**Background**

Operators of outdoor electrical substations send people round the yard to read gauges and look for hot joints. They want a four-wheeled patrol robot that makes these rounds by itself, in all weathers, and charges itself between them. We build mobile robots in small series.

**Goals**

- Patrol paving, gravel and ramps of 15° at up to 1.4 m/s, for nine hours on a charge, with stops to look. Recharge within three hours.
- Pass a 700 mm gate, and turn round on a path 1 m wide.
- Read dials and find hot spots from at least 700 mm above the ground, in any direction, from straight up to straight down, without ever having to unwind.
- Keep a clear view in rain, dew and frost.
- Halt every motion when a bystander presses one button.
- Let one person push a dead robot aside.

**Constraints**

- 100 robots a year. A mid-priced product: cost counts, but a breakdown in the yard costs the buyer more.
- Mass at most 95 kg. Ground clearance at least 80 mm.
- IP55.
- While creeping close to people, it may push with no more than 150 N.
- The docks exist. Each has two sprung contacts 76 mm apart, 218 mm above the ground, and gives 20 A to a 24 V battery. The robot parks within 20 mm sideways and 8 mm in height.
- Tools that make only one shape are for parts that nothing cheaper can make. Assembly is by hand, at benches.

**Design reasoning**

## What the yard asks of a wheel

I size at the 95 kg limit, so 233 N rests on each wheel.

- **Ramp of 15°:** 95 × 9.81 × sin 15° = 241 N. Shared by four wheels of 155 mm radius, that is 9.3 N·m each.
- **Turning on the spot:** the tyres scrub. At a friction of 0.8, grip limits each wheel to 233 × 0.8 × 0.155 = 29 N·m on level ground.
- **Worst side load:** two wheels carry everything, so 466 N down and 373 N sideways on one.
- **Road shock:** I take 3 g on all that is mounted.

## Main choices

| Question | Chosen | Alternative | Why it loses |
|---|---|---|---|
| Turning within 1 m | four driven wheels that skid | steered front wheels | at 35° of mean lock and a 362 mm wheelbase, the outer front wheel needs a circle of about 1.7 m |
| Grip on gravel | four driven | two driven, two castors | with half the weight on castors, a 15° ramp needs a friction of 0.54 instead of 0.27 |
| Gearmotor | right-angle, motor upright | straight, across the box | it would end 2 mm from the centreline; the elbow ends 65 mm from it and leaves room for contactor and converters |
| Endless panning | slip ring | cable loop | it must unwind |
| Holding the cameras | worm drive | spur gears with brake | two more brakes to feed and seal |
| Body | one tub with a lift-off top | frame with many panels | the tub's main joint is one loop of about 2 m |

## Getting torque to short axles

Each wheel has a 200 W, 24 V servo of 0.64 N·m on a 30:1 gearhead. It gives 17 N·m rated and 35 N·m peak, and the gearhead takes 40. At 3,000 rpm the wheel turns at 100 rpm, or 1.6 m/s.

The gearhead hangs on the axle. An arm with a rubber bush 158 mm away stops it from turning: 35 / 0.158 = 221 N. It therefore follows the axle's run-out and doesn't act as a third bearing.

In bending, the axle's weakest section is its keyed 20 mm hub seat. The side load bends it with 373 × 0.155 = 58 N·m; over about 640 mm³ that is 90 MPa, or about 180 with a notch factor of 2 at the keyway, under the 270 or so that C45 endures in rotating bending. The two 6205 bearings sit only 20 mm apart, so the outer one sees about 4 kN. That is the price of keeping the wheels close to the tub. A 10 mm plate behind the 2 mm wall takes the moment and ties both axles of a side together.

## Cameras that never wind up

Two pods sit on one tilt shaft, 796 mm above the ground. Pan and tilt each have the same drive: a stepper, a 1:1 belt and a 50:1 worm. The worm's lead angle is 4.1°, so at rest it holds while friction stays above 0.072. Whether it creeps when shaken without current, and so needs a brake, is to be tested.

| Axis | Needed | Available |
|---|---|---|
| Wheel | up to 29 N·m, turning on the spot | 17 rated, 35 peak |
| Pan | two 2 kg pods at 125 mm, to 60°/s in 0.2 s: 0.33 N·m | 3 rated, 4 peak |
| Tilt | two cameras, 0.55 kg in all, about 35 mm ahead of the shaft: 0.2 N·m, plus sunshields and seals | 3 rated, 4 peak |
| Wiper | 1 N at 41 mm: 0.04 N·m | 0.2 rated |

At an assumed 28% efficiency, the 0.4 N·m stepper gives 0.4 × 50 × 0.28 = 5.6 N·m at low speed, above the 4 in the table.

Pan turns on two 6805 bearings, tilt on two 6804. A pin on the tilt shaft meets stops at ±93°. Both windows are heated; the zoom camera's also has a wiper.

## Touch at the front

A hollow rubber edge with a tape switch rides on two sprung rods. Each spring gives 2.9 N/mm, so the pair pushes 40 N at rest and 98 N after 10 mm. That travel is enough only for creeping: at 0.2 m/s, a 20 ms delay and 5 m/s² of braking use 8 mm. Lidar and sonars must slow the robot first.

A push on the bar's end also wedges the rods in their guides. It acts 156 mm to the side of the rods' middle and 52 mm above it, so 164 mm off, and the guides span 210 mm. At an assumed friction of 0.2, the 98 N become 98 / (1 − 2 × 0.2 × 164 / 210) = 143 N. Hence the springs' 1.5 mm wire: with 1.6 mm it would be 189 N.

## Power, heat and leads

A 25.6 V, 50 Ah pack holds 1,280 Wh, or 142 W over nine hours. Electronics take about 90 W, and holding four brakes off adds 29 W while rolling.

The dock's 20 A must feed the electronics too. With all of them on, the pack would take about 3 h before the final taper. So the controller switches computer, lidar and cameras off on the dock, but not the window heaters. That leaves 37 W, or 1.4 A, and 18.6 A for the pack.

The stop button cuts torque on all seven drives and sets the wheel brakes by wire. Those brakes hold a dead robot with 4 × 0.8 × 30 / 0.155 = 620 N, so a key switch releases them from the pack. If that is empty, a hand-carried 24 V battery feeds the key through a fused inlet in the rear hatch. The brakes draw 29 / 24 = 1.2 A, so 2 Ah would last over an hour; that battery isn't in the model yet and must be added to each robot. A diode in each lead to the key keeps the empty pack from draining it.

About 120 W is lost in the tub. A 30 m³/h filter fan alone holds that to a rise of 12 K.

Camera leads run through the hollow tilt shaft to a board in the head, then through the slip ring and down the mast. Thirteen leads leave the top through one plug.

## Pieces at 100 a year

| Pieces | Material | Process, and what it asks |
|---|---|---|
| Tub, end walls | steel DC01, 2 mm | laser, bend, weld; powder coat afterwards |
| Top plate, hatch, trays | aluminium 5052-H32 | laser; plate and trays bent |
| Mast | mild steel S235, 3 mm | laser, bend |
| Drive plates, neck, head floor, cheeks | aluminium 6061-T6 | milled |
| Axles, hubs | steel C45 | turned; axle seats ground |
| Pan spindle, tilt shaft | stainless steel 303 | turned, ground |
| Rims | aluminium A356 | sand cast, 2° draft in the windows, then machined |
| Tyres | polyurethane foam | moulded; no air to lose |
| Deck, front panel | ASA | vacuum formed over one tool each; 3° and 5° draft |
| Pedestal shells | ASA, 3 mm | injection moulded; 3° where the mould halves shut |
| Pod tubes | aluminium 6063-T6 | extruded, sawn |
| Posts, bosses, hub caps, charging block | PA12 | nylon powder printing, no tool |
| Lid and hatch seals | foam | laser cut |

The pedestal moulds are the hardest to justify at this volume. They buy screw bosses, a lapped seam and the lidar recess in two parts. That nothing cheaper can make these isn't shown; formed and printed shells must be priced first.

Motors, gearheads, worm sets, bearings, lip seals, battery, drivers, computer, sensors and connectors are bought.

## Assembly and service

The welded tub takes wall units, drive plates, axle cartridges and gearmotors, then bumper, battery and electronics tray. Head, mast, deck and pedestal are built on the top plate, which two tapered pins guide onto its seal. Eight screws from below hold it.

A rear hatch opens on the main fuse, contactor and plugs. The battery or a drive needs the whole top off, the price of one main seal. Four steel grips take a lift by four people; for two, 42 kg each is too much.

## Check against the brief

| Target | Verdict |
|---|---|
| 700 mm gate | met: 592 mm |
| Turn on a 1 m path | met: the tyre corners sweep 0.88 m |
| 95 kg | met: 84 kg planned; to be weighed |
| 80 mm clearance | met: 91 mm under the bumper guides, 11 mm of it spare for the tyres' squash |
| 1.4 m/s, 15° ramp | met by calculation: 9.3 of 17 N·m a wheel, which leaves 199 N for gravel's drag |
| Nine hours | to be tested; nonstop rolling at full speed may fall short, as 142 − 90 − 29 = 23 W gives only 16 N at 1.4 m/s: work out the stops needed, or enlarge the pack |
| Three-hour charge | to be tested: 50 / 18.6 = 2.7 h with computer, lidar and cameras off, which leaves 0.3 h for the final taper; below 0 °C the pack mustn't be charged, so it needs a heater, which the model lacks |
| View height and direction | height not shown: 702 mm at the window with the pods straight down, but on unloaded tyres; over 2 mm of squash calls for a taller mast; endless pan and ±93° of tilt, but missed steeply and straight down, where the robot's own deck blocks the view |
| Clear view | to be tested; the thermal window has no wiper, and needs one if drops blind it |
| IP55 | to be tested |
| 150 N push | not shown at the bumper's ends: 143 N at full travel by calculation, but over 150 once friction passes 0.22, so gritty guides must be measured and may need softer springs; stopping within that travel is to be tested; missed at the front tyres, which the bumper doesn't cover; backward, the drivers limit the steady push to 130 N, but the first blow must be worked out |
| One stop button | met in the wiring; to be tested |
| Pushing a dead robot | to be tested; with an empty pack, the hand-carried battery opens the brakes |
| Dock | met sideways: pads 60 × 24 mm at the given centres reach 30 mm for 20; in height 12 for 8, and whether contact tips and tyre squash fit in the other 4 must be measured |
| Cost | not costed |

Three more weak spots remain. The bumper covers 312 mm of the width, so the front tyres rely on lidar and sonars, and the lidar sees only what rises to about 575 mm. Turning on the spot can exceed the motors' rated torque, so long turns need a heat test. Paving joints 100 mm apart shake the mast at 14 Hz; I estimate its lowest mode near 32 Hz, still to be tested.

None of the following is in the model that follows yet, and all three must be settled before it is released:

1. Widen the bumper to 592 mm, over both front tyres, and move it forward to clear them. Its corners would sweep 0.96 m, which still fits the path. But a push at its ends would reach 98 / (1 − 2 × 0.2 × 301 / 210) = 230 N and bend the rods about three times as hard, so guides further apart and stronger rods have to be worked out first.
2. Test whether the front sonars alone find someone kneeling or lying ahead in time at 1.4 m/s; if not, add a low lidar.
3. Ask the buyer whether low targets may be read aslant, from beside them; a view straight down needs cameras carried out past the deck.

design.py (build123d, millimetres) builds the pieces and their assembly, and ends with product, the parts list, where each made piece names the folder of its shop programs. Its other words: bodies: what moves as one, the first standing still; joins: how the copies of a body hold; joints: a tree, each at 0 in the pose drawn; holds_by: the pair that keeps a setting, or hand, or load; stops: copies that meet at the end of a range; couples: gears, screws, belts and cables; rolls: how it runs on the floor; springs: their two ends; cables: drawn only; order: each copy with the way it comes from, and how far; show: about six seconds of the product at work; along: threaded on before the wire is fixed; bends: pressed aside as the other moves; yearly: how many are made in a year; spec: the ratings, loads, sizes and flows of such a product; drives: what moves each axis; unit: two parts of one bought reducer or screw. Part 1 of 6:

FILE: design.py
"""Four-wheeled substation patrol robot. It faces -x; its left side is -y."""

import functools
import math

from build123d import *


# ---------------------------------------------------------------- sizes

PITCH = {2: 0.4, 2.5: 0.45, 3: 0.5, 4: 0.7, 5: 0.8, 6: 1, 8: 1.25, 12: 1.75}
CLEAR = {2: 2.4, 2.5: 2.9, 3: 3.4, 4: 4.5, 5: 5.5, 6: 6.6, 8: 9}
CLINCH = {3: (4.2, 6.3, 1.5), 4: (5.4, 7.9, 2), 5: (6.4, 8.7, 2), 6: (8.7, 11, 4)}  # shank, body, height
SIDES = (-1, 1)  # left, right


def ring(count, circle, first=0):
    """Points spaced evenly on a circle of that diameter."""
    turns = [math.radians(first + 360 * k / count) for k in range(count)]
    return [(circle / 2 * math.cos(a), circle / 2 * math.sin(a)) for a in turns]


def grid(xs, ys):
    return [(x, y) for x in xs for y in ys]


def both(size, middle=0):
    return middle - size, middle + size


def slope(degrees):
    return math.tan(math.radians(degrees))


# Chassis: a welded steel tub under an aluminium top plate. Eight screws from below, inside the tyres, and one plug behind the rear hatch free the plate with all that stands on it;
# two tapered pins find its seat again.
WHEELBASE, AXLE_Z = 362, 155
AXLES_X = both(WHEELBASE / 2)
TUB_HALF, TUB_FRONT, TUB_REAR = 210, -313, 331
FLOOR_Z, LID_Z = 110, 385
LID_SEAL = (5, 3.2, 10, 14)  # foam: as cut, as squeezed, width, its middle from the walls
TUB_TOP = LID_Z - LID_SEAL[1]
TUB_T, TUB_FLANGE = 2, 24
FLOOR_IN = FLOOR_Z + TUB_T
RAMP_TOP, RAMP_ANGLE = 165, 36
RAMP_RUN = (RAMP_TOP - FLOOR_Z) / slope(RAMP_ANGLE)
TOP_T = 5
TOP_Z = LID_Z + TOP_T
TOP_LIP, LIP_HALF, LIP_HEMS = (2, 6.5), 195, (363, 355)  # the plate's ends are folded down over the walls: gap and bend radius, half width, lower edges
RAIL_Y, RAIL_T, RAIL_H, RAIL_X, RAIL_FLAT, RAIL_ENDS = 63, 12, 36, (-305, 323), (-110, 180), (12, 20)  # two rails carry the mast out to those ends
RAIL_SCREWS = grid((-275, -200, -110, -20, 60, 150, 215, 295), both(RAIL_Y))
CROSS_RAIL, CROSS_SCREWS_Y = (360, 20), (-168, -100, -30, 30, 100, 168)  # under the plate, from lug to lug: length, height
LUGS_X, LUG_W, LUG_T, LUG_H, LUG_REACH, LUG_SCREW = (-282, -128, 128, 285), 48, 3, 28, 28, 12
LID_SCREWS = grid(LUGS_X, both(TUB_HALF + LUG_SCREW))
PILOT, PILOT_AT = (10, 6, 20), (14, 18)  # pin: body, shank, length; its place on the lug
PILOTS = [(x + s * PILOT_AT[0], s * (TUB_HALF + PILOT_AT[1])) for x, s in zip((LUGS_X[0], LUGS_X[-1]), SIDES)]
GROMMET_HOLE, SONAR_HOLE = 14, 30
TOP_PORT_X, TOP_PORT, TOP_PORT_SCREWS = 250, (35, 60), grid(both(16), both(41.5))  # rectangular connector of size 10B: place, cut-out, holes
TOP_SOCKET, TOP_PLUG = (43, 93, 4, 26), (43, 73, 62)  # flange, its thickness, height of the potted back; hood
GRIP_X, GRIP, GRIP_BARS = 205, (120, 33, 6), (4, 9)  # length, reach, thickness; the welded bar and the hand's

# Wheel unit, along its axle: z = 0 is the tub's outer face, y points up
TYRE_D, TYRE_Z, TYRE_SHOULDER, TYRE_CROWN = 310, (20, 86), 15, 4
RIM_D, RIM_SEAT, RIM_BARREL, RIM_Z, RIM_FLANGE = 220, 215, (207, 205), (24, 80), 6
SPOKES, SPOKE_BACK, WINDOW_R, WINDOW_AT, SPOKE_DRAFT = 5, 68, 68, 132, 2
SPOKE_BLEND, WINDOW_EDGE = 5, 3
DISH_D, DISH_Z, BOSS_D = (88, 100), 68, (92, 112)
HUB_Z, HUB_FACE, HUB_END, HUB_D, HUB_PILOT, HUB_BORE = 48, 58, 76, 84, 34, 20
RIM_BOLTS = ring(4, 64, 16)
CAP_D, CAP_END, CAP_EDGE = 38, 86, 4
CAP_BARB, CAP_GROOVE, CAP_RAMP = (33, 69.6), (32.6, 69.7), 30  # diameter and end of the cap's barbs, and of their groove in the hub
CAP_FINGERS, CAP_WALL, CAP_SLIT, CAP_NOTCH = 8, 1.4, (1, 14), (6, 2)  # slit and pry notch: width, length
WHEEL_BEARING, AXLE_SEAL = (25, 52, 15), (30, 52, 7)  # 6205-2RS and its lip seal
SEAT_GRIP = 0.015  # N7 seats for the outer rings
WHEEL_SEAT = WHEEL_BEARING[1] - SEAT_GRIP
WHEEL_BEARING_Z, AXLE_SEAL_Z = (0, 20), 39
HOUSING_D, HOUSING_FLANGE, HOUSING_END, SPIGOT_D = 62, (88, 9), 46.5, 56
HOUSING_BOLTS = ring(6, 74)
O_RING, O_RING_GROOVE = (58, 2), (57.6, 63, 1.55)
AXLE_STUB, AXLE_END = (16, -54), 83
STUB_KEY, HUB_KEY = (5, 25, -36, 3), (6, 14, 57.5, 3.5)  # DIN 6885 A: width, length, middle, depth in the shaft
NUT_SEAT = 66
PLATE_T, PLATE_HALF, PLATE_Y, PLATE_EAR = 10, 228, (-40, 47), (85, 100)  # drive plate
PLATE_IN = -TUB_T - PLATE_T
PLATE_SCREWS = grid(both(60), (-22,))
TORQUE_ARM_T, TORQUE_ARM_GAP, TORQUE_EYE, BUSH = 4, 4, (157, -22), (6.2, 20, 12)  # gap: to the drive plate; eye: from the axle; bush: bore, outside, length
GEAR_FACE = PLATE_IN - TORQUE_ARM_GAP - TORQUE_ARM_T
BUSHES = grid(both(WHEELBASE / 2 - TORQUE_EYE[0]), TORQUE_EYE[1:])
GEAR_PILOT, GEAR_BOLTS = 50, ring(4, 70, 45)  # 60 mm servo flange
GEAR_ELBOW, GEAR_TOP, MOTOR_LENGTH, GEAR_RATIO = -114, 58, 125, 30
CLAMP_AT = (-43, 38)  # set screws of the gearhead: along the axle, and above it
DRIVER_Y, DRIVER_SCREWS = 45, grid(both(70), both(40))
DRIVER_SOCKETS = (-54, -36, -18, 0, 18, 36, 54)

# Front panel and bumper. Lidar and sonars slow the robot to a creep; the bumper's travel cushions only that speed.
PANEL_FACE, RIB_FACE, PANEL_Z, PANEL_HALF = -325, -338, (169, 360), 181
WING_HEM = (157, 137)  # the corner wings hang lower, down to a slanted edge
RIBS_Y, RIB_W, RIB_SHORT = (-162, -71, 0, 71, 162), 30, 1
PANEL_WALL, PANEL_EDGE, PANEL_DRAFT = 2, 4, 5  # rounded and drafted
SONARS, SONAR_THREAD, SONAR_BARREL = grid(both(117), (206,)), 24, 22
SONAR_SEAL = (2, 1.4)  # foam under each sonar's flange, which takes up the scatter of a formed wall: as sold, as squeezed
PANEL_BOSSES = grid(both(117), (325,)) + grid(both(35.5), (195,))
BUMPER_FRONT, BUMPER_Z, BUMPER_HALF, STRIP, BAR = -357, 153, 156, (18, 27), (10, 25)
BAR_FRONT = BUMPER_FRONT + STRIP[0]
BAR_BACK = BAR_FRONT + BAR[0]
ARM_Y, ARM_W, ARM_HEEL, ROD_Z = 148, 15, -262, 101
ARM_OUTLINE = [(BAR_BACK, 165), (-325, 164), (-283, 124), (ARM_HEEL, 112), (ARM_HEEL, 94), (-278, 94), (-316, 132), (BAR_BACK, 141)]
ARM_BOLTS_Z = (-7.5, 2.5)  # from the bar's middle
BUMPER_TRAVEL, ROD, SPRING, SPRING_COILS = 10, (10, 238), (1.5, 14.5, 28, 35), 7  # spring: wire, outside, fitted, free; the pair gives 40 to 98 N
GUIDE_LENGTH, GUIDE_HALF, GUIDE_Z, GUIDE_SUNK, GUIDE_BORE = 30, 21, 91, (10.5, 7), 10.3
GUIDES_X = (ARM_HEEL + SPRING[2] + GUIDE_LENGTH / 2, ARM_HEEL + ROD[1] - GUIDE_LENGTH / 2)  # far apart, so that a blow on one end of the bar doesn't rack it
GUIDES, GUIDE_SCREWS = grid(GUIDES_X, both(ARM_Y)), grid((0,), both(13))
ROD_STUD, ROD_TAP, ROD_TOMMY, ROD_WASHER = 13, 10, (4, 130), (5.3, 15, 1.2)  # cross hole: diameter, place
BUMPER_STOP, STRIP_RIB = (120, 8, 20), (5, 0.5)  # stop: y, thickness, height; rib: width, gap to the switch
STRIP_WALL, STRIP_SKIN, STRIP_NOSE, TAPE = 2.5, 1.2, 2.5, (300, 14, 3)  # the rib stands proud of the thin front skin by its nose
STRIP_CAP = 2
STRIP_HALF = BUMPER_HALF - STRIP_CAP
BUMPER_LEAD = 30  # down the ramp from its top

# Rear wall
PANEL_HOLE = 22
HATCH_Z, HATCH_OPENING, HATCH_RIM, HATCH_T, HATCH_SEAL = 258, (156, 146), 16, 3, (6, 4)  # seal: as cut, as squeezed
HATCH_SCREWS = [p for p in grid(*[(-size / 2 - HATCH_RIM / 2, 0, size / 2 + HATCH_RIM / 2) for size in HATCH_OPENING]) if p != (0, 0)]
HATCH_STANDOFF = 7.1
INLET_Z = 290  # for a hand-carried battery: in the hatch, above the charging block
REAR_UNITS = dict(zip(("Main switch", "Brake fuse", "Release switch", "Charge fuse", "Branch fuse", "Service port"), [(s * y, z) for s in SIDES for y, z in ((114, 217), (139, 187), (189, 187))]))
VENTS, VENT_HOLE, REAR_SONARS = grid(both(151), (292,)), 92, grid(both(164), (217,))  # fan on the left, outlet on the right
DOCK_Z, DOCK, DOCK_WALL = 218, (148, 60, 38), 8
DOCK_SCREWS = grid(both(64), both(20))
CONTACT, CONTACT_Y, CONTACT_SCREW, CONTACT_SUNK = (60, 24, 10), both(38), 22, 5
TERMINAL_TAP, TERMINAL_ROOM, TERMINAL_REACH = 6.5, 22, 7.5
DOCK_LEADS = both(CONTACT_Y[1] - TERMINAL_REACH)

# Battery bay and electronics
BATTERY, PAN_T, PAD = (270, 220, 150), 2, (4, 2.7)  # pad: as cut, as squeezed
BATTERY_Z = FLOOR_IN + PAN_T
STRAPS_X, STRAP_W, STRAP_T, STRAP_FOOT = both(90), 30, 3, 130
STRAP_TOP = BATTERY_Z + BATTERY[2] + PAD[1] + STRAP_T
STRAP_SCREWS = grid(STRAPS_X, both(STRAP_FOOT))
MOUNTS_Y, MOUNT_H = both(80), 15
TRAY, TRAY_Z = (284, 300), STRAP_TOP + MOUNT_H
TRAY_TOP = TRAY_Z + PAN_T
# boxes with four or two tapped holes below: middle, size, screws
COMPUTER = ((0, -55), (124, 170, 52), grid(both(45), both(65)))
ROUTER = ((0, 100), (110, 76, 28), grid(both(40), (0,)))
AMPLIFIER = ((-105, 0), (50, 80, 22), grid((0,), both(28)))
CONVERTERS = [((-190, y), (74, 58, 30), grid(both(26), (0,))) for y in both(31)]
CONTACTOR = ((210, 32), (54, 44, 58), grid(both(18), (0,)))
FUSE = ((210, -38), (70, 28, 30), grid(both(24), (0,)))
IMU = ((-30, 0), (46, 40, 20), grid(both(15), (0,)))
BOARD, BOARD_AT, BOARD_T, BOARD_LIFT = (76, 150), (103, 0), 1.6, 8
BOARD_SCREWS = grid(both(21), (-69, 0, 69))
FRONT_PLUGS = ("left sonar", "computer", "12 V", "24 V", "amplifier", "head", "lidar", "inertial unit", "bumper", "router", "right sonar")
REAR_PLUGS = ("left driver", "fan", "left rear sonar", "brake release", "battery", "left lamp", "stop button", "probe", "contactor", "right rear sonar", "right lamp", "right driver")
BOARD_PLUGS = {name: (x, 12 * (k - (len(row) - 1) / 2)) for x, row in zip(both(32), (FRONT_PLUGS, REAR_PLUGS)) for k, name in enumerate(row)}

# Deck
DECK_NOSE, DECK_TAIL, DECK_HALF, DECK_CORNER, NOSE_HALF, TAIL_HALF = -337, 350, 246, 310, 181, 195
DECK_TOP, SKIRT_TOP, NOSE_TOP, CROWN_HALF, CROWN_X = 445, 415, 404, 140, (-137, 315)
DECK_WALL, DECK_EDGE, DECK_COVE, DECK_DRAFT = 3.3, 7, 2.5, 3  # rounded and drafted
NOSE_HEM, SKIRT_HEM, V_TOP, V_TIP = 361, 349, (113, 338), (46, 272)
HEM = [(-DECK_CORNER, SKIRT_HEM), (-V_TOP[0], V_TOP[1]), (-V_TIP[0], V_TIP[1]), V_TIP, V_TOP, (DECK_CORNER, SKIRT_HEM)]
RIDGE_Y, RIDGE_FOOT, RIDGE_TOP, RIDGE_X = (94, 127), (-255, 421), 495, (13, 152)
STEP_Y, STEP_TOP, STEP_X, STEP_FOOT_X = 142, 474, (-35, 179), (-53, 201)
DECK_WELL = ((5, 130), 80, 8)  # opening for the mast: x, half width, corner
POSTS_X, POST_Y = (-133, 186), 163
POST_D, POST_PAD = 20, 32
SHOULDER = math.degrees(math.atan2(DECK_TOP - SKIRT_TOP, DECK_HALF - CROWN_HALF))
POST_Z = DECK_TOP - (POST_Y - CROWN_HALF) * slope(SHOULDER)
ANTENNA_AT, ANTENNA_TIP = (246, -120), 700
BEAD_W, BEAD_T, LENS_T = 5.5, 2, 2
LENSES = [(350, 64, 53), (330, 43, 31), (310, 20, 9)]  # top, half widths above and below
LENS_H, LIGHT_D = 10, 6
LIGHT_HOLES = [(x, top - LENS_H / 2) for (top, _, _), xs in zip(LENSES, (range(-48, 49, 16), range(-24, 25, 16), (-6, 6))) for x in xs]
LAMP_TOP, LAMP_HALF, LAMP_DEPTH, LAMP, LAMP_Z = 366, 100, 17, (110, 56, 6), 325

# Pedestal
PAN_X, TILT_Z = 73, 796
TOWER_TOP, TOWER_HALF, TOWER_REAR, TOWER_SEAM, TOWER_TAPER = 681, (91, 80), (163, 132), (56, 38), 2.3  # pairs: at the deck, at the top
TOWER_FOOT, TOWER_WALL, SEAM_GAP = DECK_TOP + 3, 3, 0.3  # the foot clears a formed deck of any thickness
TOWER_DRAFT = (1, 0.6, 3)  # on faces; on edges and bosses; on the edges of openings, where the mould's halves shut on each other
TOWER_COVE = TOWER_WALL / 2  # radius of the inside corners
SOLE_HALF = 85  # of the opening in the foot, at the seam; the rim that is left beside it stiffens the lower edge
CHIN, SCOOP, SCOOP_BLEND, FOREHEAD = (-124, 496), [(-52, 527), (-13, 566), (0, 626)], 30, (-27, -9)
LIDAR_X, LIDAR_BACK, LIDAR_Z, LIDAR_R = -45, 12, (464, 625), 52
LIDAR_SCREWS = grid(both(30), (500, 600))
LIDAR_LEAD_Z = 480
COLLAR_R, COLLAR_TOP, WINDOW_HALF = 71, 530, 73
BROW_X, BROW_HALF, BROW_Z = (-122, 3), 79, (626, 642, 654)
CHIN_SCREWS, BROW_SCREWS = grid(both(62), (480,)), grid(both(62), (657,))
TOWER_SCREWS, TUNNEL, CHIN_STAY, REAR_STAY = CHIN_SCREWS + BROW_SCREWS, (10.5, 14.5), 120, 110
STOP_Z, STOP_DEPTH, STOP_RIB = 625, 40, (603, 1.8, 14)  # stop button in the back, and the rib under it: height, thickness, depth
SPEAKER_AT, SPEAKER_D, GRILLE = (117, 527), 50, (2.5, 6.5)
MIC_Z, PROBE_AT, MIC_LEAD = 456, (116, -66), (-68, 465)
SHIELD_T, MAST_T, MAST_HALF, MAST_REAR, MAST_TOP = 2, 3, 50, 118, 672
MAST_FRONT = LIDAR_BACK + SHIELD_T
MAST_Z, MAST_FEET, MAST_TOE, MAST_TAB = TOP_Z + RAIL_H, grid(both(36, PAN_X), both(RAIL_Y)), 73, (27, 19)

# Head, about the point where pan and tilt cross
HEAD_X, HEAD_Y, HEAD_Z, HEAD_R, COVER_T = 65, 68, (-80, 55), 15, 2
DECKING, FLOOR_R, CHEEK_T, BOSS = -68, 10, 8, (46, 73)  # top of the head's floor
CHEEK_IN = HEAD_Y - CHEEK_T
CHEEK_MID = HEAD_Y - CHEEK_T / 2
CHEEK_SCREWS_X, CHEEK_DOWELS_X = (-45, 0, 45), both(25)
COVER_TOP_X, COVER_REAR_Z, COVER_FRONT_Z = both(35), (-50, 28), (-50,)
COVER_SEAL = (1.5, 1)  # foam tape: as sold, as squeezed
COVER_IN = COVER_T + COVER_SEAL[1]
NECK, NECK_R, NECK_Z = 80, 12, (MAST_TOP - TILT_Z, -82)
NECK_SLOT, NECK_SEAL = 2.5, (1.2, 5, TOWER_TOP - 5.5)  # between neck and roof, and the foam in it: squeeze, thickness, underside
NECK_SOCKET, NECK_SOCKET_SCREWS, NECK_BORE = (25, 2.5, 23, 18), grid(both(9.9), both(9.9)), 20  # M23 flanged socket: flange, its thickness, thread, reach
NECK_PLUG = (26, 60, 10)  # diameter, length, thread
GUSSETS_X, GUSSET, GUSSET_Z = both(14.5), (5, 16), (-113.5, -86)  # gusset: thickness, reach
GUSSET_R = 4.3
WELL, LIP, LIP_ROOM, DRAIN = (66, -111), (72, -77), (76, -76), (6, -108.5)  # the neck's labyrinth: diameters and heights
NECK_SCREWS, SPINDLE_SCREWS, PAN_SCREWS = grid(both(30), both(30)), ring(4, 42), ring(4, 48, 45)
PAN_BEARING, PAN_SEAL, PAN_BEARING_Z = (25, 37, 7), (28, 37, 4), (-98, -80)  # 6805-2RS
PAN_HOUSING_D, PAN_HOUSING_Z, PAN_SEAT = 60, (-104, -73), PAN_BEARING[1] - SEAT_GRIP
SPINDLE_FLANGE, SPINDLE_Z, SPINDLE_TOP = 56, (-113, -106), -35.5
SPINDLE_BORE, SPINDLE_STEP = (10.5, 13.5), -72  # below and above the step
TILT_BEARING, TILT_SEAL = (20, 32, 7), (20, 28, 4)  # 6804-2RS
TILT_SEAT, TILT_WASHER = TILT_BEARING[1] + 0.01, 0.7  # H7; room for the wave washer behind the right bearing, which lies flat before the encoder's gap closes
SHAFT_D, SHAFT_BODY, SHAFT_BORE, SHAFT_END = 20, 24, 12, 89
SHAFT_SEAT = SHAFT_D + 0.005  # k5
SHAFT_NOTCH, SHAFT_FLAT = (-2.5, (-2, 40)), 9.2  # notch: its floor from the axis, its ends
STOP_PIN, TILT_STOP = (5, 12), 93
HEAD_BOARD, HEAD_BOARD_Z, HEAD_BOARD_LIFT, HEAD_BOARD_HOLE = (100, 100), -4, 6, 33  # the hole passes the tilt bearing
HEAD_BOARD_SCREWS = grid(both(45), both(45))
HEAD_PLUGS = {"supply": (12, -42), "data": (8, -17), "pan motor": (-32, -10), "tilt motor": (36, 29), "pan encoder": (-8, -31), "tilt encoder": (29, 43),
              "thermal": (-27, 43), "zoom": (-11, 43), "wiper": (3, 43), "lamps": (15, 43)}

# Worm drive of pan and tilt: worm along x, wheel about z. The stepper lies beside the worm and turns it by a toothed belt, 1:1
MODULE, TEETH, WORM_D, PRESSURE, BACKLASH = 1, 50, 14, 20, 0.06
HELIX = math.degrees(math.asin(MODULE / WORM_D))
LEAD = math.pi * MODULE / math.cos(math.radians(HELIX))
WHEEL_D = TEETH * LEAD / math.pi
CENTRES = 32.1
WORM_H, WORM_HALF, WORM_NECK, WORM_GAP = 18.5, 9, 11.4, 0.62  # gap: the groove's width at its root
WORM_TAIL, WORM_FLAT = (7.98, 47), 3.5  # the pulley's seat: diameter, end
TIP_ROOM, WHEEL_OUTSIDE = 0.25 * MODULE, 53
WHEEL_HALF, WHEEL_HUB = 5, (30, -12.5)
ENCODER_RING, WHEEL_SPIGOT = (34, 46, 2), (33.97, 6.5)  # the spigot centres the ring: diameter, end
WHEEL_KEY = (4, 12, -4, 2.2)
WORM_BEARING, WORM_BEARING_X, WORM_SEAT = (10, 19, 5), (-24, 20.5), 19.02  # 6800-2RS in an H7 bore
CRADLE_X, CRADLE_Y = (19, 26), (-27.5, -19.5, 12.5)
CRADLE_SCREWS, CRADLE_DOWELS, DOWEL_SUNK = grid(both(14), (-23.5,)), grid(both(21.5), (-22.5,)), 5
MESH_SET, MESH_SLOT, MESH_CLEAR = 0.5, (5.04, 8), (5, 6.2)  # the cradle shifts so far each way; its slots: width, depth; its holes for screws and dowels
STEPPER_SIZE, STEPPER_PILOT, STEPPER_SCREWS = (42.3, 40), 22, grid(both(15.5), both(15.5))  # NEMA 17: pilot 22, holes 31 apart
BELT_CENTRES, BELT, STEPPER_Y = 50, (6, 0.6), -8  # 140-2GT on two pulleys of 20 teeth; belt: width, back
STEPPER_AT = (STEPPER_Y, math.sqrt(BELT_CENTRES ** 2 - STEPPER_Y ** 2))
PULLEY, PULLEY_X, PULLEY_TRACK, PULLEY_SET = (12.2, 16, 16), 31, (1.2, 8.5), 12.5  # teeth, hub, length; along it: the teeth, the set screw
MOTOR_PLATE, MOTOR_PLATE_T, MOTOR_PLATE_SCREWS, TENSION = (42, (-17.5, 71.5)), 3, grid((-13, 8), both(13)), 1  # tension: the slots' reach each way
READER_Y, READER_SCREWS, READER_PEGS = 11.5, both(5), both(9.5)
SENSOR_ARM_HALF, SENSOR_ARM_T, SLIP_SCREWS = 25, 3, [ring(6, 31, 30)[k] for k in (3, 5)]

# Pods, each about its own middle; +y points to the head for the left one
POD_Y, POD_W, POD_H, POD_CHAMFER, POD_WALL, TUBE_HALF = 125, 43, 52, 13, 4, 87
POD_PAD, POD_PORTS, PORT_R = (7, 26), grid(both(33), both(42.5)), 4
POD_CAP, POD_SPIGOT, GASKET = 6, 4, (1, 0.8)  # gasket: as cut, as squeezed
CAP_AT = TUBE_HALF + GASKET[1]
APERTURE, PANE_D, PANE_T, PANE_LIP = 48, 55, 4, 1.2  # each pane lies behind its cap's lip
PANE_GASKET = (3, 2.4)  # one on each face of the pane: as cut, as squeezed
PANE_GASKET_BORE = 50  # leaves the rubber room to bulge beside the camera pane's step
PANE_Z = POD_CAP - PANE_LIP - PANE_GASKET[1] - PANE_T  # its inner face
WINDOW_RING_T, WINDOW_EAR, WINDOW_SCREWS = 3, 8, [*ring(2, 65, 50), *ring(2, 65, 130)]
HEATER, DESICCANT = (40, 47.5, 0.3), (50, 70, 10)  # foil: bore, outside, thickness
POD_LAMPS, POD_LAMP_D, WIPER_AT = grid(both(14), (41,)), 10, -41
WIPER_SCREWS, SLED_SCREWS = grid(both(15), (WIPER_AT,)), grid(both(30.5), (-17,))
SLED_Z, SLED_T, SLED_HALF, CAMERA_SCREWS = -30, 2, 35.5, grid(both(15), (-25, -65))
POD_HUB, POD_HUB_SCREWS = (54, 8, 30), ring(4, 42, 45)  # flange, its thickness, spigot
SHAFT_RING, SPIGOT_RING, RING_GROOVES, RING_Z = (20, 1.5), (27.5, 1.5), (22.4, 27.6), (-4.5, -2.5)  # O-rings in and on the spigot
SUN_HALF, SUN_T, SUN_GAP, SUN_SCREWS = 100, 1.5, 12, grid(both(60), both(20))
SUN_TOP = POD_H + SUN_GAP + SUN_T / 2
SUN_LINE = [(48, SUN_TOP - 12), (36, SUN_TOP), (-36, SUN_TOP), (-51.5, SUN_TOP - 15.5), (-51.5, 3)]
WIPER_HUB, WIPER_SET, BLADE = (13, 16), 6, (1, 52, 6)  # hub: diameter, the leaf's seat
LEAF, LEAF_ROOT, LEAF_EYE, LEAF_FREE = (6, 0.4), (-4, 8), 1.6, 5  # bent so many degrees further than it sits, it presses with 1 N
CARRIER, CARRIER_Z, BLADE_PIN, BLADE_PIN_Z = (5, 54), (4, 8.5), (3, 12), 11.5
BLADE_PRESS = 0.2  # by which the glass bends the lip back

# Sections of turned pieces: (diameter, z) or (diameter, z, chamfer)
CLIP_Z = WHEEL_BEARING_Z[1] + WHEEL_BEARING[2]
HOUSING_SECTION = [(44, -8, 0.4), (SPIGOT_D - 0.03, -8, 0.6), (SPIGOT_D - 0.03, 0), (HOUSING_FLANGE[0], 0, 0.5), (*HOUSING_FLANGE, 0.5),
                   (HOUSING_D, HOUSING_FLANGE[1]), (HOUSING_D, HOUSING_END, 0.6), (WHEEL_SEAT, HOUSING_END, 0.8),
                   (WHEEL_SEAT, CLIP_Z + 2.15), (55, CLIP_Z + 2.15), (55, CLIP_Z), (WHEEL_SEAT, CLIP_Z), (WHEEL_SEAT, 0), (44, 0)]
AXLE_SECTION = [(0, AXLE_STUB[1] + 2.5), (2.9, AXLE_STUB[1]), (AXLE_STUB[0] - 0.02, AXLE_STUB[1], 1), (AXLE_STUB[0] - 0.02, GEAR_FACE + 3), (25.01, GEAR_FACE + 3, 0.8), (25.01, -1.3), (23.9, -1.3), (23.9, 0), (25.01, 0), (25.01, CLIP_Z),
                (30, CLIP_Z, 0.4), (30, HUB_Z, 1), (HUB_BORE - 0.02, HUB_Z), (HUB_BORE - 0.02, NUT_SEAT - 0.5, 0.5), (9.6, NUT_SEAT - 0.5), (9.6, NUT_SEAT + 2.5), (12, NUT_SEAT + 2.5), (12, AXLE_END, 1.2), (0, AXLE_END)]
HUB_SECTION = [(HUB_BORE, HUB_Z, 0.7), (HUB_D, HUB_Z, 0.5), (HUB_D, HUB_FACE, 0.5), (HUB_PILOT - 0.05, HUB_FACE), (HUB_PILOT - 0.05, DISH_Z), (CAP_GROOVE[0], DISH_Z), CAP_GROOVE,
               (HUB_PILOT - 0.05, CAP_GROOVE[1] + (HUB_PILOT - 0.05 - CAP_GROOVE[0]) / 2), (HUB_PILOT - 0.05, HUB_END, 0.8), (28, HUB_END, 0.4), (28, NUT_SEAT), (HUB_BORE, NUT_SEAT, 0.4)]
CAP_BORE = CAP_D - 2 * CAP_WALL
CAP_SECTION = [(CAP_BARB[0] + 2.4 * slope(CAP_RAMP), DISH_Z), (CAP_D, DISH_Z), (CAP_D, CAP_END), (0, CAP_END), (0, CAP_END - 2), (CAP_BORE, CAP_END - 2, 2),
               (CAP_BORE, CAP_BARB[1] + (CAP_BORE - CAP_BARB[0]) / 2 / slope(CAP_RAMP)), CAP_BARB, (CAP_BARB[0], DISH_Z + 1.2)]
BARREL_SECTION = [(RIM_BARREL[0], RIM_Z[0]), (RIM_D, RIM_Z[0], 0.8), (RIM_D, RIM_Z[0] + RIM_FLANGE), (RIM_SEAT, RIM_Z[0] + RIM_FLANGE), (RIM_SEAT, RIM_Z[1] - RIM_FLANGE),
                  (RIM_D, RIM_Z[1] - RIM_FLANGE), (RIM_D, RIM_Z[1], 0.8), (RIM_BARREL[1], RIM_Z[1])]
WEB_SECTION = [(HUB_PILOT, HUB_FACE, 0.8), (BOSS_D[0], HUB_FACE), (BOSS_D[1], SPOKE_BACK), (RIM_SEAT - 4, SPOKE_BACK), (RIM_SEAT - 4, RIM_Z[1]), (DISH_D[1], RIM_Z[1], 2), (DISH_D[0], DISH_Z), (HUB_PILOT, DISH_Z)]
PAN_WHEEL_Z = DECKING + WORM_H
NUT_Z = PAN_WHEEL_Z + WHEEL_SPIGOT[1]
SPINDLE_SECTION = [(SPINDLE_BORE[0], SPINDLE_Z[0], 0.5), (SPINDLE_FLANGE - 0.15, SPINDLE_Z[0], 0.5), (SPINDLE_FLANGE - 0.15, SPINDLE_Z[1], 0.5), (28, SPINDLE_Z[1]), (28, PAN_BEARING_Z[0], 0.5), (25.005, PAN_BEARING_Z[0]),
                   (25.005, -63, 0.6), (SHAFT_D - 0.02, -63), (SHAFT_D - 0.02, NUT_Z - 2), (18.4, NUT_Z - 2), (18.4, NUT_Z), (SHAFT_D, NUT_Z), (SHAFT_D, SPINDLE_TOP, 0.7),
                   (SPINDLE_BORE[1], SPINDLE_TOP, 0.3), (SPINDLE_BORE[1], SPINDLE_STEP), (SPINDLE_BORE[0], SPINDLE_STEP, 1)]
PAN_HOUSING_SECTION = [(37, PAN_HOUSING_Z[0], 0.5), (PAN_HOUSING_D - 0.03, PAN_HOUSING_Z[0], 0.5), (PAN_HOUSING_D - 0.03, PAN_HOUSING_Z[1], 0.5), (PAN_SEAT, PAN_HOUSING_Z[1], 0.5),
                       (PAN_SEAT, PAN_BEARING_Z[0]), (33, PAN_BEARING_Z[0]), (33, PAN_HOUSING_Z[0] + PAN_SEAL[2]), (37, PAN_HOUSING_Z[0] + PAN_SEAL[2])]
TILT_WHEEL_Y = WORM_H - CHEEK_IN
SHAFT_SHOULDER, STOP_PIN_Y = TILT_WHEEL_Y + WHEEL_SPIGOT[1], TILT_WHEEL_Y + WORM_H + SENSOR_ARM_T / 2
SHAFT_SECTION = [(SHAFT_BORE, -SHAFT_END, 0.6), (SHAFT_SEAT, -SHAFT_END, 0.8), (SHAFT_SEAT, SHAFT_SHOULDER), (SHAFT_BODY, SHAFT_SHOULDER), (SHAFT_BODY, CHEEK_IN), (SHAFT_SEAT, CHEEK_IN), (SHAFT_SEAT, SHAFT_END, 0.8), (SHAFT_BORE, SHAFT_END, 0.6)]
JOURNALS = [(x, x + WORM_BEARING[2]) for x in WORM_BEARING_X]
WORM_SECTION = [(0, JOURNALS[0][0]), (10.005, JOURNALS[0][0], 0.4), (10.005, JOURNALS[0][1]), (WORM_NECK, JOURNALS[0][1]), (WORM_NECK, -WORM_HALF), (WORM_D + 2 * MODULE, -WORM_HALF, 1.5), (WORM_D + 2 * MODULE, WORM_HALF, 1.5),
                (WORM_NECK, WORM_HALF), (WORM_NECK, JOURNALS[1][0]), (10.005, JOURNALS[1][0]), (10.005, JOURNALS[1][1] + 1, 0.4), (WORM_TAIL[0], JOURNALS[1][1] + 1), (*WORM_TAIL, 0.4), (2.9, WORM_TAIL[1]), (0, WORM_TAIL[1] - 2.5)]
ROD_SECTION = [(0, -ROD_STUD), (8, -ROD_STUD, 0.8), (8, -2), (6.2, -2), (6.2, 0), (ROD[0], 0, 0.3), (*ROD, 0.5), (0, ROD[1])]
POD_HUB_SECTION = [(SHAFT_D + 0.02, -POD_PAD[0], 0.5), (POD_HUB[2] - 0.05, -POD_PAD[0], 0.6), (POD_HUB[2] - 0.05, 0), (POD_HUB[0], 0, 0.5), (*POD_HUB[:2], 0.5), (SHAFT_D + 0.02, POD_HUB[1], 0.5)]
PAN_SPACER = PAN_BEARING_Z[1] - PAN_BEARING_Z[0] - PAN_BEARING[2]  # inner and outer are matched within 0.01, so that the nut's force passes no balls
SPACERS = {  # bore, outside, length
    "axle": (25.1, 32, WHEEL_BEARING_Z[1] - WHEEL_BEARING[2]),
    "pan inner": (25.1, 28.8, PAN_SPACER),
    "pan outer": (33, 36.9, PAN_SPACER),
    "pan wheel": (25.1, 28.8, PAN_WHEEL_Z + WHEEL_HUB[1] - PAN_HOUSING_Z[1]),
    "tilt wheel": (20.1, 23.8, WORM_H + WHEEL_HUB[1]),
}

# ---------------------------------------------------------------- features

UP = (Align.CENTER, Align.CENTER, Align.MIN)
DOWN = (Align.CENTER, Align.CENTER, Align.MAX)
FLIP = Rot(180, 0, 0)
CUT = Mode.SUBTRACT


def frame(origin, z, x):
    return Location(Plane(origin, x_dir=x, z_dir=z))


def on_z(z, points, way=1):
    """Places at points (x, y) of a level face that looks up (1) or down (-1)."""
    return [frame((x, y, z), (0, 0, way), (1, 0, 0)) for x, y in points]


def on_y(y, points, way):
    """Places at points (x, z) of a face that looks along y."""
    return [frame((x, y, z), (0, way, 0), (1, 0, 0)) for x, z in points]


def on_x(x, points, way):
    """Places at points (y, z) of a face that looks along x."""
    return [frame((x, y, z), (way, 0, 0), (0, way, 0)) for y, z in points]


def each(frames, places):
    return [a * b for a in frames for b in places]


def shifted(points, by):
    return [(x + by[0], y + by[1]) for x, y in points]


def drill(places, d, depth):
    with Locations(*places):
        Cylinder(d / 2, depth, align=DOWN, mode=CUT)


def tap(places, m, depth, runout=None):
    """A blind thread, with its core hole two pitches deeper unless given."""
    drill(places, m, depth)
    drill(places, m - PITCH[m], depth + (runout or 2 * PITCH[m]))


def countersink(places, m, depth):
    """For an ISO 10642 head."""
    drill(places, CLEAR[m], depth)
    with Locations(*places):
        Cone(CLEAR[m] / 2, 1.12 * m, 1.12 * m - CLEAR[m] / 2, align=DOWN, mode=CUT)


def counterbore(places, m, depth, d, sunk):
    drill(places, CLEAR[m], depth)
    drill(places, d, sunk)


def seat(places, d, depth, lead=0.5):
    """A bore with a lead-in chamfer."""
    drill(places, d, depth)
    with Locations(*places):
        Cone(d / 2, d / 2 + lead, lead, align=DOWN, mode=CUT)


def block(xs, ys, zs, mode=Mode.ADD):
    with Locations((min(xs), min(ys), min(zs))):
        Box(*(abs(b - a) for a, b in (xs, ys, zs)), align=Align.MIN, mode=mode)


def peg(places, d, height):
    with Locations(*places):
        Cylinder(d / 2, height, align=UP)


def outline(points, plane=Plane.XY, radius=0):
    with BuildSketch(plane) as sketch:
        Polygon(*points, align=None)
        if radius:
            fillet(sketch.vertices(), radius)
    return sketch.sketch


def folded(points, t, plane, radius=None):
    """The section of bent sheet about its middle line; the inside radius is one thickness unless given."""
    with BuildSketch(plane) as sketch:
        with BuildLine():
            FilletPolyline(*points, radius=(radius or t) + t / 2)
        trace(line_width=t)
    return sketch.sketch


def corners(section):
    """A turned section as points (radius, z), with its chamfers worked in."""
    plain, points = [Vector(row[0] / 2, row[1]) for row in section], []
    for k, (row, here) in enumerate(zip(section, plain)):
        near = (plain[k - 1], plain[(k + 1) % len(plain)])
        points += [here + (other - here).normalized() * row[2] for other in near] if len(row) > 2 else [here]
    return [(p.X, p.Y) for p in points]


def turn(section, mode=Mode.ADD):
    revolve(outline(corners(section), Plane.XZ), Axis.Z, mode=mode)


def sleeve(bore, outside, length, lead=0.3):
    return [(bore, 0, lead), (outside, 0, lead), (outside, length, lead), (bore, length, lead)]


def keyseat(key, shaft, at=0):
    """A round-ended pocket in a shaft along z, on its +x side."""
    width, length, middle, depth = key
    with BuildSketch(Plane((shaft / 2 - depth, 0, middle + at), x_dir=(0, 0, 1), z_dir=(1, 0, 0))) as pocket:
        SlotOverall(length, width)
    extrude(pocket.sketch, amount=depth + 3, mode=CUT)


def keyway_top(key, shaft):
    return round(shaft / 2 - key[3] + key[0] + 0.3, 1)


def faceted(facets, inset=0, edge=0):
    """A convex body behind facets (a point, the outward normal), less inset all round, its edges rounded."""
    with BuildPart() as body:
        block(both(600), both(600), (0, 900))
        for point, normal in facets:
            normal = Vector(normal).normalized()
            split(bisect_by=Plane(Vector(point) - normal * (edge or inset), z_dir=normal), keep=Keep.BOTTOM)
        if edge:
            offset(amount=edge - inset, kind=Kind.ARC)
    return body.part


def side_facet(a, b):
    """The facet that stands along y on the line from a to b (x, z), and looks to that line's left."""
    return (a[0], 0, a[1]), (a[1] - b[1], 0, b[0] - a[0])


def screws_of(unit):
    return shifted(unit[2], unit[0])


# ---------------------------------------------------------------- chassis

ON_RAMP = frame((0, 0, RAMP_TOP), (-math.sin(math.radians(RAMP_ANGLE)), 0, -math.cos(math.radians(RAMP_ANGLE))), (1, 0, -slope(RAMP_ANGLE))) * Pos(BUMPER_LEAD, 0, 0)
FLOOR_UNITS = [*CONVERTERS, CONTACTOR, FUSE]
TRAY_UNITS = [COMPUTER, ROUTER, AMPLIFIER]
GUIDE_POINTS = [p for at in GUIDES for p in shifted(GUIDE_SCREWS, at)]
POST_POINTS = grid(POSTS_X, both(POST_Y))
TOP_PORT_POINTS = shifted(TOP_PORT_SCREWS, (TOP_PORT_X, 0))
CROSS_POINTS = grid(LUGS_X[2:3], CROSS_SCREWS_Y)


def make_tub():
    """Floor, sides and top flanges in one bent blank."""
    y, low, high, bend = TUB_HALF - TUB_T / 2, FLOOR_Z + TUB_T / 2, TUB_TOP - TUB_T / 2, FLOOR_Z + 2 * TUB_T
    lip, toe = TUB_HALF - TUB_FLANGE, (RAMP_TOP - bend) / slope(RAMP_ANGLE)
    with BuildPart() as tub:
        extrude(folded([(-lip, high), (-y, high), (-y, low), (y, low), (y, high), (lip, high)], TUB_T, Plane.YZ.offset(TUB_FRONT)), amount=TUB_REAR - TUB_FRONT, dir=(1, 0, 0))
        for end, way in ((TUB_FRONT, 1), (TUB_REAR, -1)):
            ramp = [(end, RAMP_TOP), (end + way * toe, bend), (end + way * RAMP_RUN, bend), (end + way * RAMP_RUN, FLOOR_Z), (end, FLOOR_Z)]
            extrude(outline(ramp, Plane.XZ), amount=TUB_HALF, both=True, mode=CUT)
        for side in SIDES:
            axles = grid(AXLES_X, (AXLE_Z,))
            bolts = [p for axle in axles for p in shifted(HOUSING_BOLTS, axle)] + shifted(PLATE_SCREWS, (0, AXLE_Z))
            drill(on_y(side * TUB_HALF, axles, side), SPIGOT_D + 0.5, TUB_T)
            drill(on_y(side * TUB_HALF, bolts, side), CLEAR[6], TUB_T)
        drill(on_z(FLOOR_IN, GUIDE_POINTS), CLINCH[5][0], TUB_T)
        drill(on_z(FLOOR_IN, STRAP_SCREWS), CLINCH[6][0], TUB_T)
        drill(on_z(FLOOR_IN, [p for unit in FLOOR_UNITS for p in screws_of(unit)]), CLEAR[4], TUB_T)
    return tub.part


@functools.cache
def end_wall():
    """An end wall's blank: its outer face at x = 0, with the ramp below and a flange above."""
    angle, half = math.radians(RAMP_ANGLE), TUB_T / 2
    knee = (half, RAMP_TOP + half * slope(45 - RAMP_ANGLE / 2))
    run = RAMP_RUN - half - half * math.sin(angle)
    line = [(TUB_FLANGE, TUB_TOP - half), (half, TUB_TOP - half), knee, (knee[0] + run, knee[1] - run * slope(RAMP_ANGLE))]
    lip, inside, low, high = TUB_HALF - TUB_FLANGE, TUB_HALF - TUB_T, TUB_TOP - 3 * TUB_T, TUB_TOP - TUB_T
    with BuildPart() as wall:
        extrude(folded(line, TUB_T, Plane.XZ), amount=inside, both=True)
        for side in SIDES:
            block((0, TUB_FLANGE), (side * (lip - 0.5), side * TUB_HALF), (TUB_TOP - 3 * TUB_T, TUB_TOP), CUT)
            ear = [(lip + 1.5, low), (inside, low), (inside, high - TUB_T), (inside - TUB_T, high), (lip + 1.5, high)]  # closes the corner; its relief is welded up
            extrude(outline([(side * y, z) for y, z in ear], Plane.YZ), amount=TUB_T, dir=(1, 0, 0))
    return wall.part


def make_front_wall():
    with BuildPart() as wall:
        add(end_wall())
        drill(on_x(0, SONARS, -1), SONAR_HOLE, TUB_T)
        drill(on_x(0, PANEL_BOSSES, -1), CLEAR[4], TUB_T)
        drill([ON_RAMP], GROMMET_HOLE, TUB_T)
    return wall.part


def make_rear_wall():
    """With switches, fuses, service port, vents, sonars and the hatch's opening"""
    with BuildPart() as wall:
        add(end_wall())
        drill(on_x(0, REAR_UNITS.values(), -1), PANEL_HOLE + 0.4, TUB_T)
        drill(on_x(0, REAR_SONARS, -1), SONAR_THREAD + 0.5, TUB_T)
        drill(on_x(0, shifted(HATCH_SCREWS, (0, HATCH_Z)), -1), HATCH_STANDOFF, TUB_T)
        with BuildSketch(Plane.YZ), Locations((0, HATCH_Z)):
            RectangleRounded(*HATCH_OPENING, 8)
        extrude(amount=TUB_T, mode=CUT)
        for y, z in VENTS:
            block((0, TUB_T), both(VENT_HOLE / 2, y), both(VENT_HOLE / 2, z), CUT)
    return wall.part


def hatch_blank(thick, hole):
    with BuildPart() as blank:
        with BuildSketch():
            RectangleRounded(*(size + 2 * HATCH_RIM for size in HATCH_OPENING), HATCH_RIM / 2)
        extrude(amount=thick)
        drill(on_z(thick, HATCH_SCREWS), hole, thick)
    return blank.part


def make_hatch():
    """Opens on the main fuse, the contactor, the top's plug and the plugs of the control board, and carries the charging block and the brakes' inlet"""
    with BuildPart() as hatch:
        add(hatch_blank(HATCH_T, CLEAR[4]))
        drill(on_z(HATCH_T, shifted(DOCK_SCREWS, (0, DOCK_Z - HATCH_Z))), CLEAR[4], HATCH_T)
        drill(on_z(HATCH_T, grid(DOCK_LEADS, (DOCK_Z - HATCH_Z,))), GROMMET_HOLE, HATCH_T)
        drill(on_z(HATCH_T, [(0, INLET_Z - HATCH_Z)]), PANEL_HOLE + 0.4, HATCH_T)
    return hatch.part


def make_hatch_seal():
    """The hatch is screwed down on eight standoffs, which leave it squeezed by a third"""
    with BuildPart() as seal:
        add(hatch_blank(HATCH_SEAL[0], HATCH_STANDOFF))
        with BuildSketch():
            RectangleRounded(*HATCH_OPENING, 8)
        extrude(amount=HATCH_SEAL[0], mode=CUT)
    return seal.part


def tub_plan(inset, radius):
    x0, x1, y = TUB_FRONT + inset, TUB_REAR - inset, TUB_HALF - inset
    return outline([(x0, -y), (x1, -y), (x1, y), (x0, y)], radius=radius)


def make_lid_lug():
    """Welded to the tub's side, outside the seal; the top plate is clamped on it. y points away from the tub"""
    with BuildPart() as lug:
        extrude(folded([(LUG_T / 2, -LUG_H), (LUG_T / 2, -LUG_T / 2), (LUG_REACH, -LUG_T / 2)], LUG_T, Plane.YZ), amount=LUG_W / 2, both=True)
        drill(on_z(0, [(0, LUG_SCREW)]), CLEAR[6], LUG_T)
        drill(on_z(0, [PILOT_AT]), PILOT[0] + 1, LUG_T)
    return lug.part


def make_lid_seal():
    thick, _, width, middle = LID_SEAL
    with BuildPart() as seal:
        extrude(tub_plan(middle - width / 2, 5 + width), amount=thick)
        extrude(tub_plan(middle + width / 2, 5), amount=thick, mode=CUT)
    return seal.part


def make_top_plate():
    """Its folded ends hold the seal down across the tub, and shed the rain outside the walls."""
    gap, radius = TOP_LIP
    (front, rear), half = (TUB_FRONT - gap - TOP_T / 2, TUB_REAR + gap + TOP_T / 2), TOP_T / 2
    line = [(front, LIP_HEMS[0] - LID_Z), (front, half), (rear, half), (rear, LIP_HEMS[1] - LID_Z)]
    with BuildPart() as plate:
        with BuildSketch():
            with Locations(((front + rear) / 2, 0)):
                Rectangle(rear - front - 2 * radius - TOP_T - 2, 2 * TUB_HALF)
            with Locations(*grid(LUGS_X, (0,))):
                RectangleRounded(LUG_W, 2 * (TUB_HALF + LUG_REACH), 5)
        extrude(amount=TOP_T)
        extrude(folded(line, TOP_T, Plane.XZ, radius), amount=LIP_HALF, both=True)
        drill(on_z(TOP_T, LID_SCREWS), CLINCH[5][0], TOP_T)
        drill(on_z(TOP_T, PILOTS), PILOT[1], TOP_T)
        drill(on_z(TOP_T, RAIL_SCREWS + CROSS_POINTS), CLEAR[5], TOP_T)
        drill(on_z(TOP_T, POST_POINTS), CLEAR[6], TOP_T)
        drill(on_z(TOP_T, screws_of(IMU)), CLEAR[4], TOP_T)
        drill(on_z(TOP_T, TOP_PORT_POINTS), 4, TOP_T)
        block(both(TOP_PORT[0] / 2, TOP_PORT_X), both(TOP_PORT[1] / 2), (0, TOP_T), CUT)
    return plate.part


RAIL_BELOW, RAIL_ABOVE = on_z(0, [(x, 0) for x, _ in RAIL_SCREWS[::2]], -1), on_z(RAIL_H, [(x, 0) for x, _ in MAST_FEET[::2]])

RAIL_TAP = 9


def make_lid_rail():
    """Screwed on the top plate from below. The mast stands on two of them; the slot passes the plugs of antenna and lamps"""
    (front, rear), (rise, fall), (nose, tail) = RAIL_X, RAIL_FLAT, RAIL_ENDS
    with BuildPart() as rail:
        with BuildSketch(Plane.XZ):
            Polygon((front, 0), (rear, 0), (rear, tail), (fall, RAIL_H), (rise, RAIL_H), (front, nose), align=None)
            with Locations((TOP_PORT_X, 12)):
                SlotOverall(26, 12, mode=CUT)
        extrude(amount=RAIL_T / 2, both=True)
        tap(RAIL_BELOW, 5, RAIL_TAP)
        tap(RAIL_ABOVE, 6, 15)
    return rail.part


def make_cross_rail():
    """Keeps the mast from rocking sideways; z = 0 lies on the top plate's underside"""
    length, height = CROSS_RAIL
    with BuildPart() as rail:
        Box(RAIL_T, length, height, align=DOWN)
        tap(on_z(0, grid((0,), CROSS_SCREWS_Y)), 5, RAIL_TAP)
    return rail.part


def make_lifting_grip():
    """Welded to the tub's side just behind the skirt's hem, so that a hand there lifts the tub and not the deck. y points away from the tub"""
    (length, reach, thick), (back, bar) = GRIP, GRIP_BARS
    with BuildPart() as grip:
        with BuildSketch() as shape:
            Rectangle(length, reach, align=(Align.CENTER, Align.MIN))
            fillet(shape.vertices().group_by(Axis.Y)[-1], 12)
            with Locations((0, (back + reach - bar) / 2)):
                RectangleRounded(length - 24, reach - back - bar, 6, mode=CUT)
        extrude(amount=thick)
    return grip.part


def make_drive_plate():
    """Backs two bearing housings, anchors both torque arms and carries their driver"""
    (low, high), (ear, top) = PLATE_Y, PLATE_EAR
    shape = [(-PLATE_HALF, low), (PLATE_HALF, low), (PLATE_HALF, high), (ear + 25, high), (ear, top), (-ear, top), (-ear - 25, high), (-PLATE_HALF, high)]
    with BuildPart() as plate:
        extrude(outline(shape, radius=10), amount=PLATE_T, dir=(0, 0, -1))
        for axle in grid(AXLES_X, (0,)):
            seat(on_z(0, [axle]), SPIGOT_D, PLATE_T)
            drill(on_z(0, shifted(HOUSING_BOLTS, axle)), 6, PLATE_T)
        drill(on_z(0, PLATE_SCREWS + BUSHES), 6, PLATE_T)
        drill(on_z(0, shifted(DRIVER_SCREWS, (0, DRIVER_Y))), 4, PLATE_T)
    return plate.part


def make_torque_arm():
    """The gearhead hangs on the axle's stub and follows it; this arm, in a rubber bush, only keeps it from turning. Turned over, it fits the other wheel"""
    (x, y), half, eye = TORQUE_EYE, 31, BUSH[1] / 2 + 5
    with BuildPart() as arm:
        with BuildSketch():
            add(outline([(-half, -half), (x, -half), (x, y + 10), (x - 65, y + 10), (half, 10), (half, half), (-half, half)], radius=4))
            with Locations(TORQUE_EYE):
                Circle(eye)
        extrude(amount=TORQUE_ARM_T / 2, both=True)
        drill(on_z(TORQUE_ARM_T / 2, [(0, 0)]), GEAR_PILOT + 0.3, TORQUE_ARM_T)
        drill(on_z(TORQUE_ARM_T / 2, GEAR_BOLTS), CLEAR[5], TORQUE_ARM_T)
        drill(on_z(TORQUE_ARM_T / 2, [TORQUE_EYE]), BUSH[1], TORQUE_ARM_T)
    return arm.part


def make_battery_tray():
    x, low = BATTERY[0] / 2 + 2 * PAN_T, PAN_T / 2
    with BuildPart() as tray:
        extrude(folded([(-x, 24), (-x, low), (x, low), (x, 24)], PAN_T, Plane.XZ), amount=STRAP_FOOT + 14, both=True)
        drill(on_z(PAN_T, STRAP_SCREWS), CLEAR[6], PAN_T)
        drill(on_z(PAN_T, [(x, y) for x, y in GUIDE_POINTS if abs(x) < BATTERY[0] / 2 and abs(y) < ARM_Y]), 12, PAN_T)  # for the nuts of the bumper's guides
    return tray.part


def make_battery_strap():
    y, low, high, toe = BATTERY[1] / 2 + 2, STRAP_T / 2, STRAP_TOP - BATTERY_Z - STRAP_T / 2, STRAP_FOOT + 12
    with BuildPart() as strap:
        extrude(folded([(-toe, low), (-y, low), (-y, high), (y, high), (y, low), (toe, low)], STRAP_T, Plane.YZ), amount=STRAP_W / 2, both=True)
        drill(on_z(STRAP_T, grid((0,), both(STRAP_FOOT))), CLEAR[6], STRAP_T)
        drill(on_z(high + STRAP_T / 2, grid((0,), MOUNTS_Y)), 5, STRAP_T)
    return strap.part


def make_strap_pad():
    with BuildPart() as pad:
        with BuildSketch():
            RectangleRounded(STRAP_W - 2, BATTERY[1] - 20, 3)
        extrude(amount=PAD[0])
    return pad.part


def make_electronics_tray():
    y, low = TRAY[1] / 2, PAN_T / 2
    with BuildPart() as tray:
        extrude(folded([(-y, -14), (-y, low), (y, low), (y, -14)], PAN_T, Plane.YZ), amount=TRAY[0] / 2, both=True)
        drill(on_z(PAN_T, grid(STRAPS_X, MOUNTS_Y)), CLEAR[5], PAN_T)
        drill(on_z(PAN_T, [p for unit in TRAY_UNITS for p in screws_of(unit)]), CLEAR[4], PAN_T)
        drill(on_z(PAN_T, shifted(BOARD_SCREWS, BOARD_AT)), CLINCH[3][0], PAN_T)
    return tray.part


def make_control_board():
    with BuildPart() as board:
        with BuildSketch():
            RectangleRounded(*BOARD, 3)
        extrude(amount=BOARD_T)
        drill(on_z(BOARD_T, BOARD_SCREWS), 3.2, BOARD_T)
    return board.part


def make_charging_block():
    """Insulates the two contacts from the chassis; z points to the rear"""
    w, h, depth = DOCK
    with BuildPart() as dock:
        with BuildSketch():
            RectangleRounded(w, h, 10)
        extrude(amount=depth)
        chamfer(dock.edges().group_by(Axis.Z)[-1], 4)
        with BuildSketch():
            RectangleRounded(w - 8, h - 8, 6)
        extrude(amount=depth - DOCK_WALL, mode=CUT)
        peg(on_z(0, DOCK_SCREWS), 14, depth - DOCK_WALL)
        drill(on_z(0, DOCK_SCREWS, -1), 5, 9)
        for y in CONTACT_Y:
            block(both(CONTACT[0] / 2 + 0.3, y), both(CONTACT[1] / 2 + 0.3), (depth - CONTACT_SUNK, depth), CUT)
            drill(on_z(depth, grid(both(CONTACT_SCREW, y), (0,))), CLEAR[4], DOCK_WALL)
            drill(on_z(depth, [(y, 0)]), TERMINAL_ROOM, DOCK_WALL)
    return dock.part


def make_charging_contact():
    """Two screws hold it; a third clamps its lead's lug straight on the brass"""
    with BuildPart() as contact:
        Box(*CONTACT, align=UP)
        tap(on_z(0, grid(both(CONTACT_SCREW), (0,)), -1), 4, 6)
        tap(on_z(0, [(0, 0)], -1), 5, TERMINAL_TAP)
    return contact.part
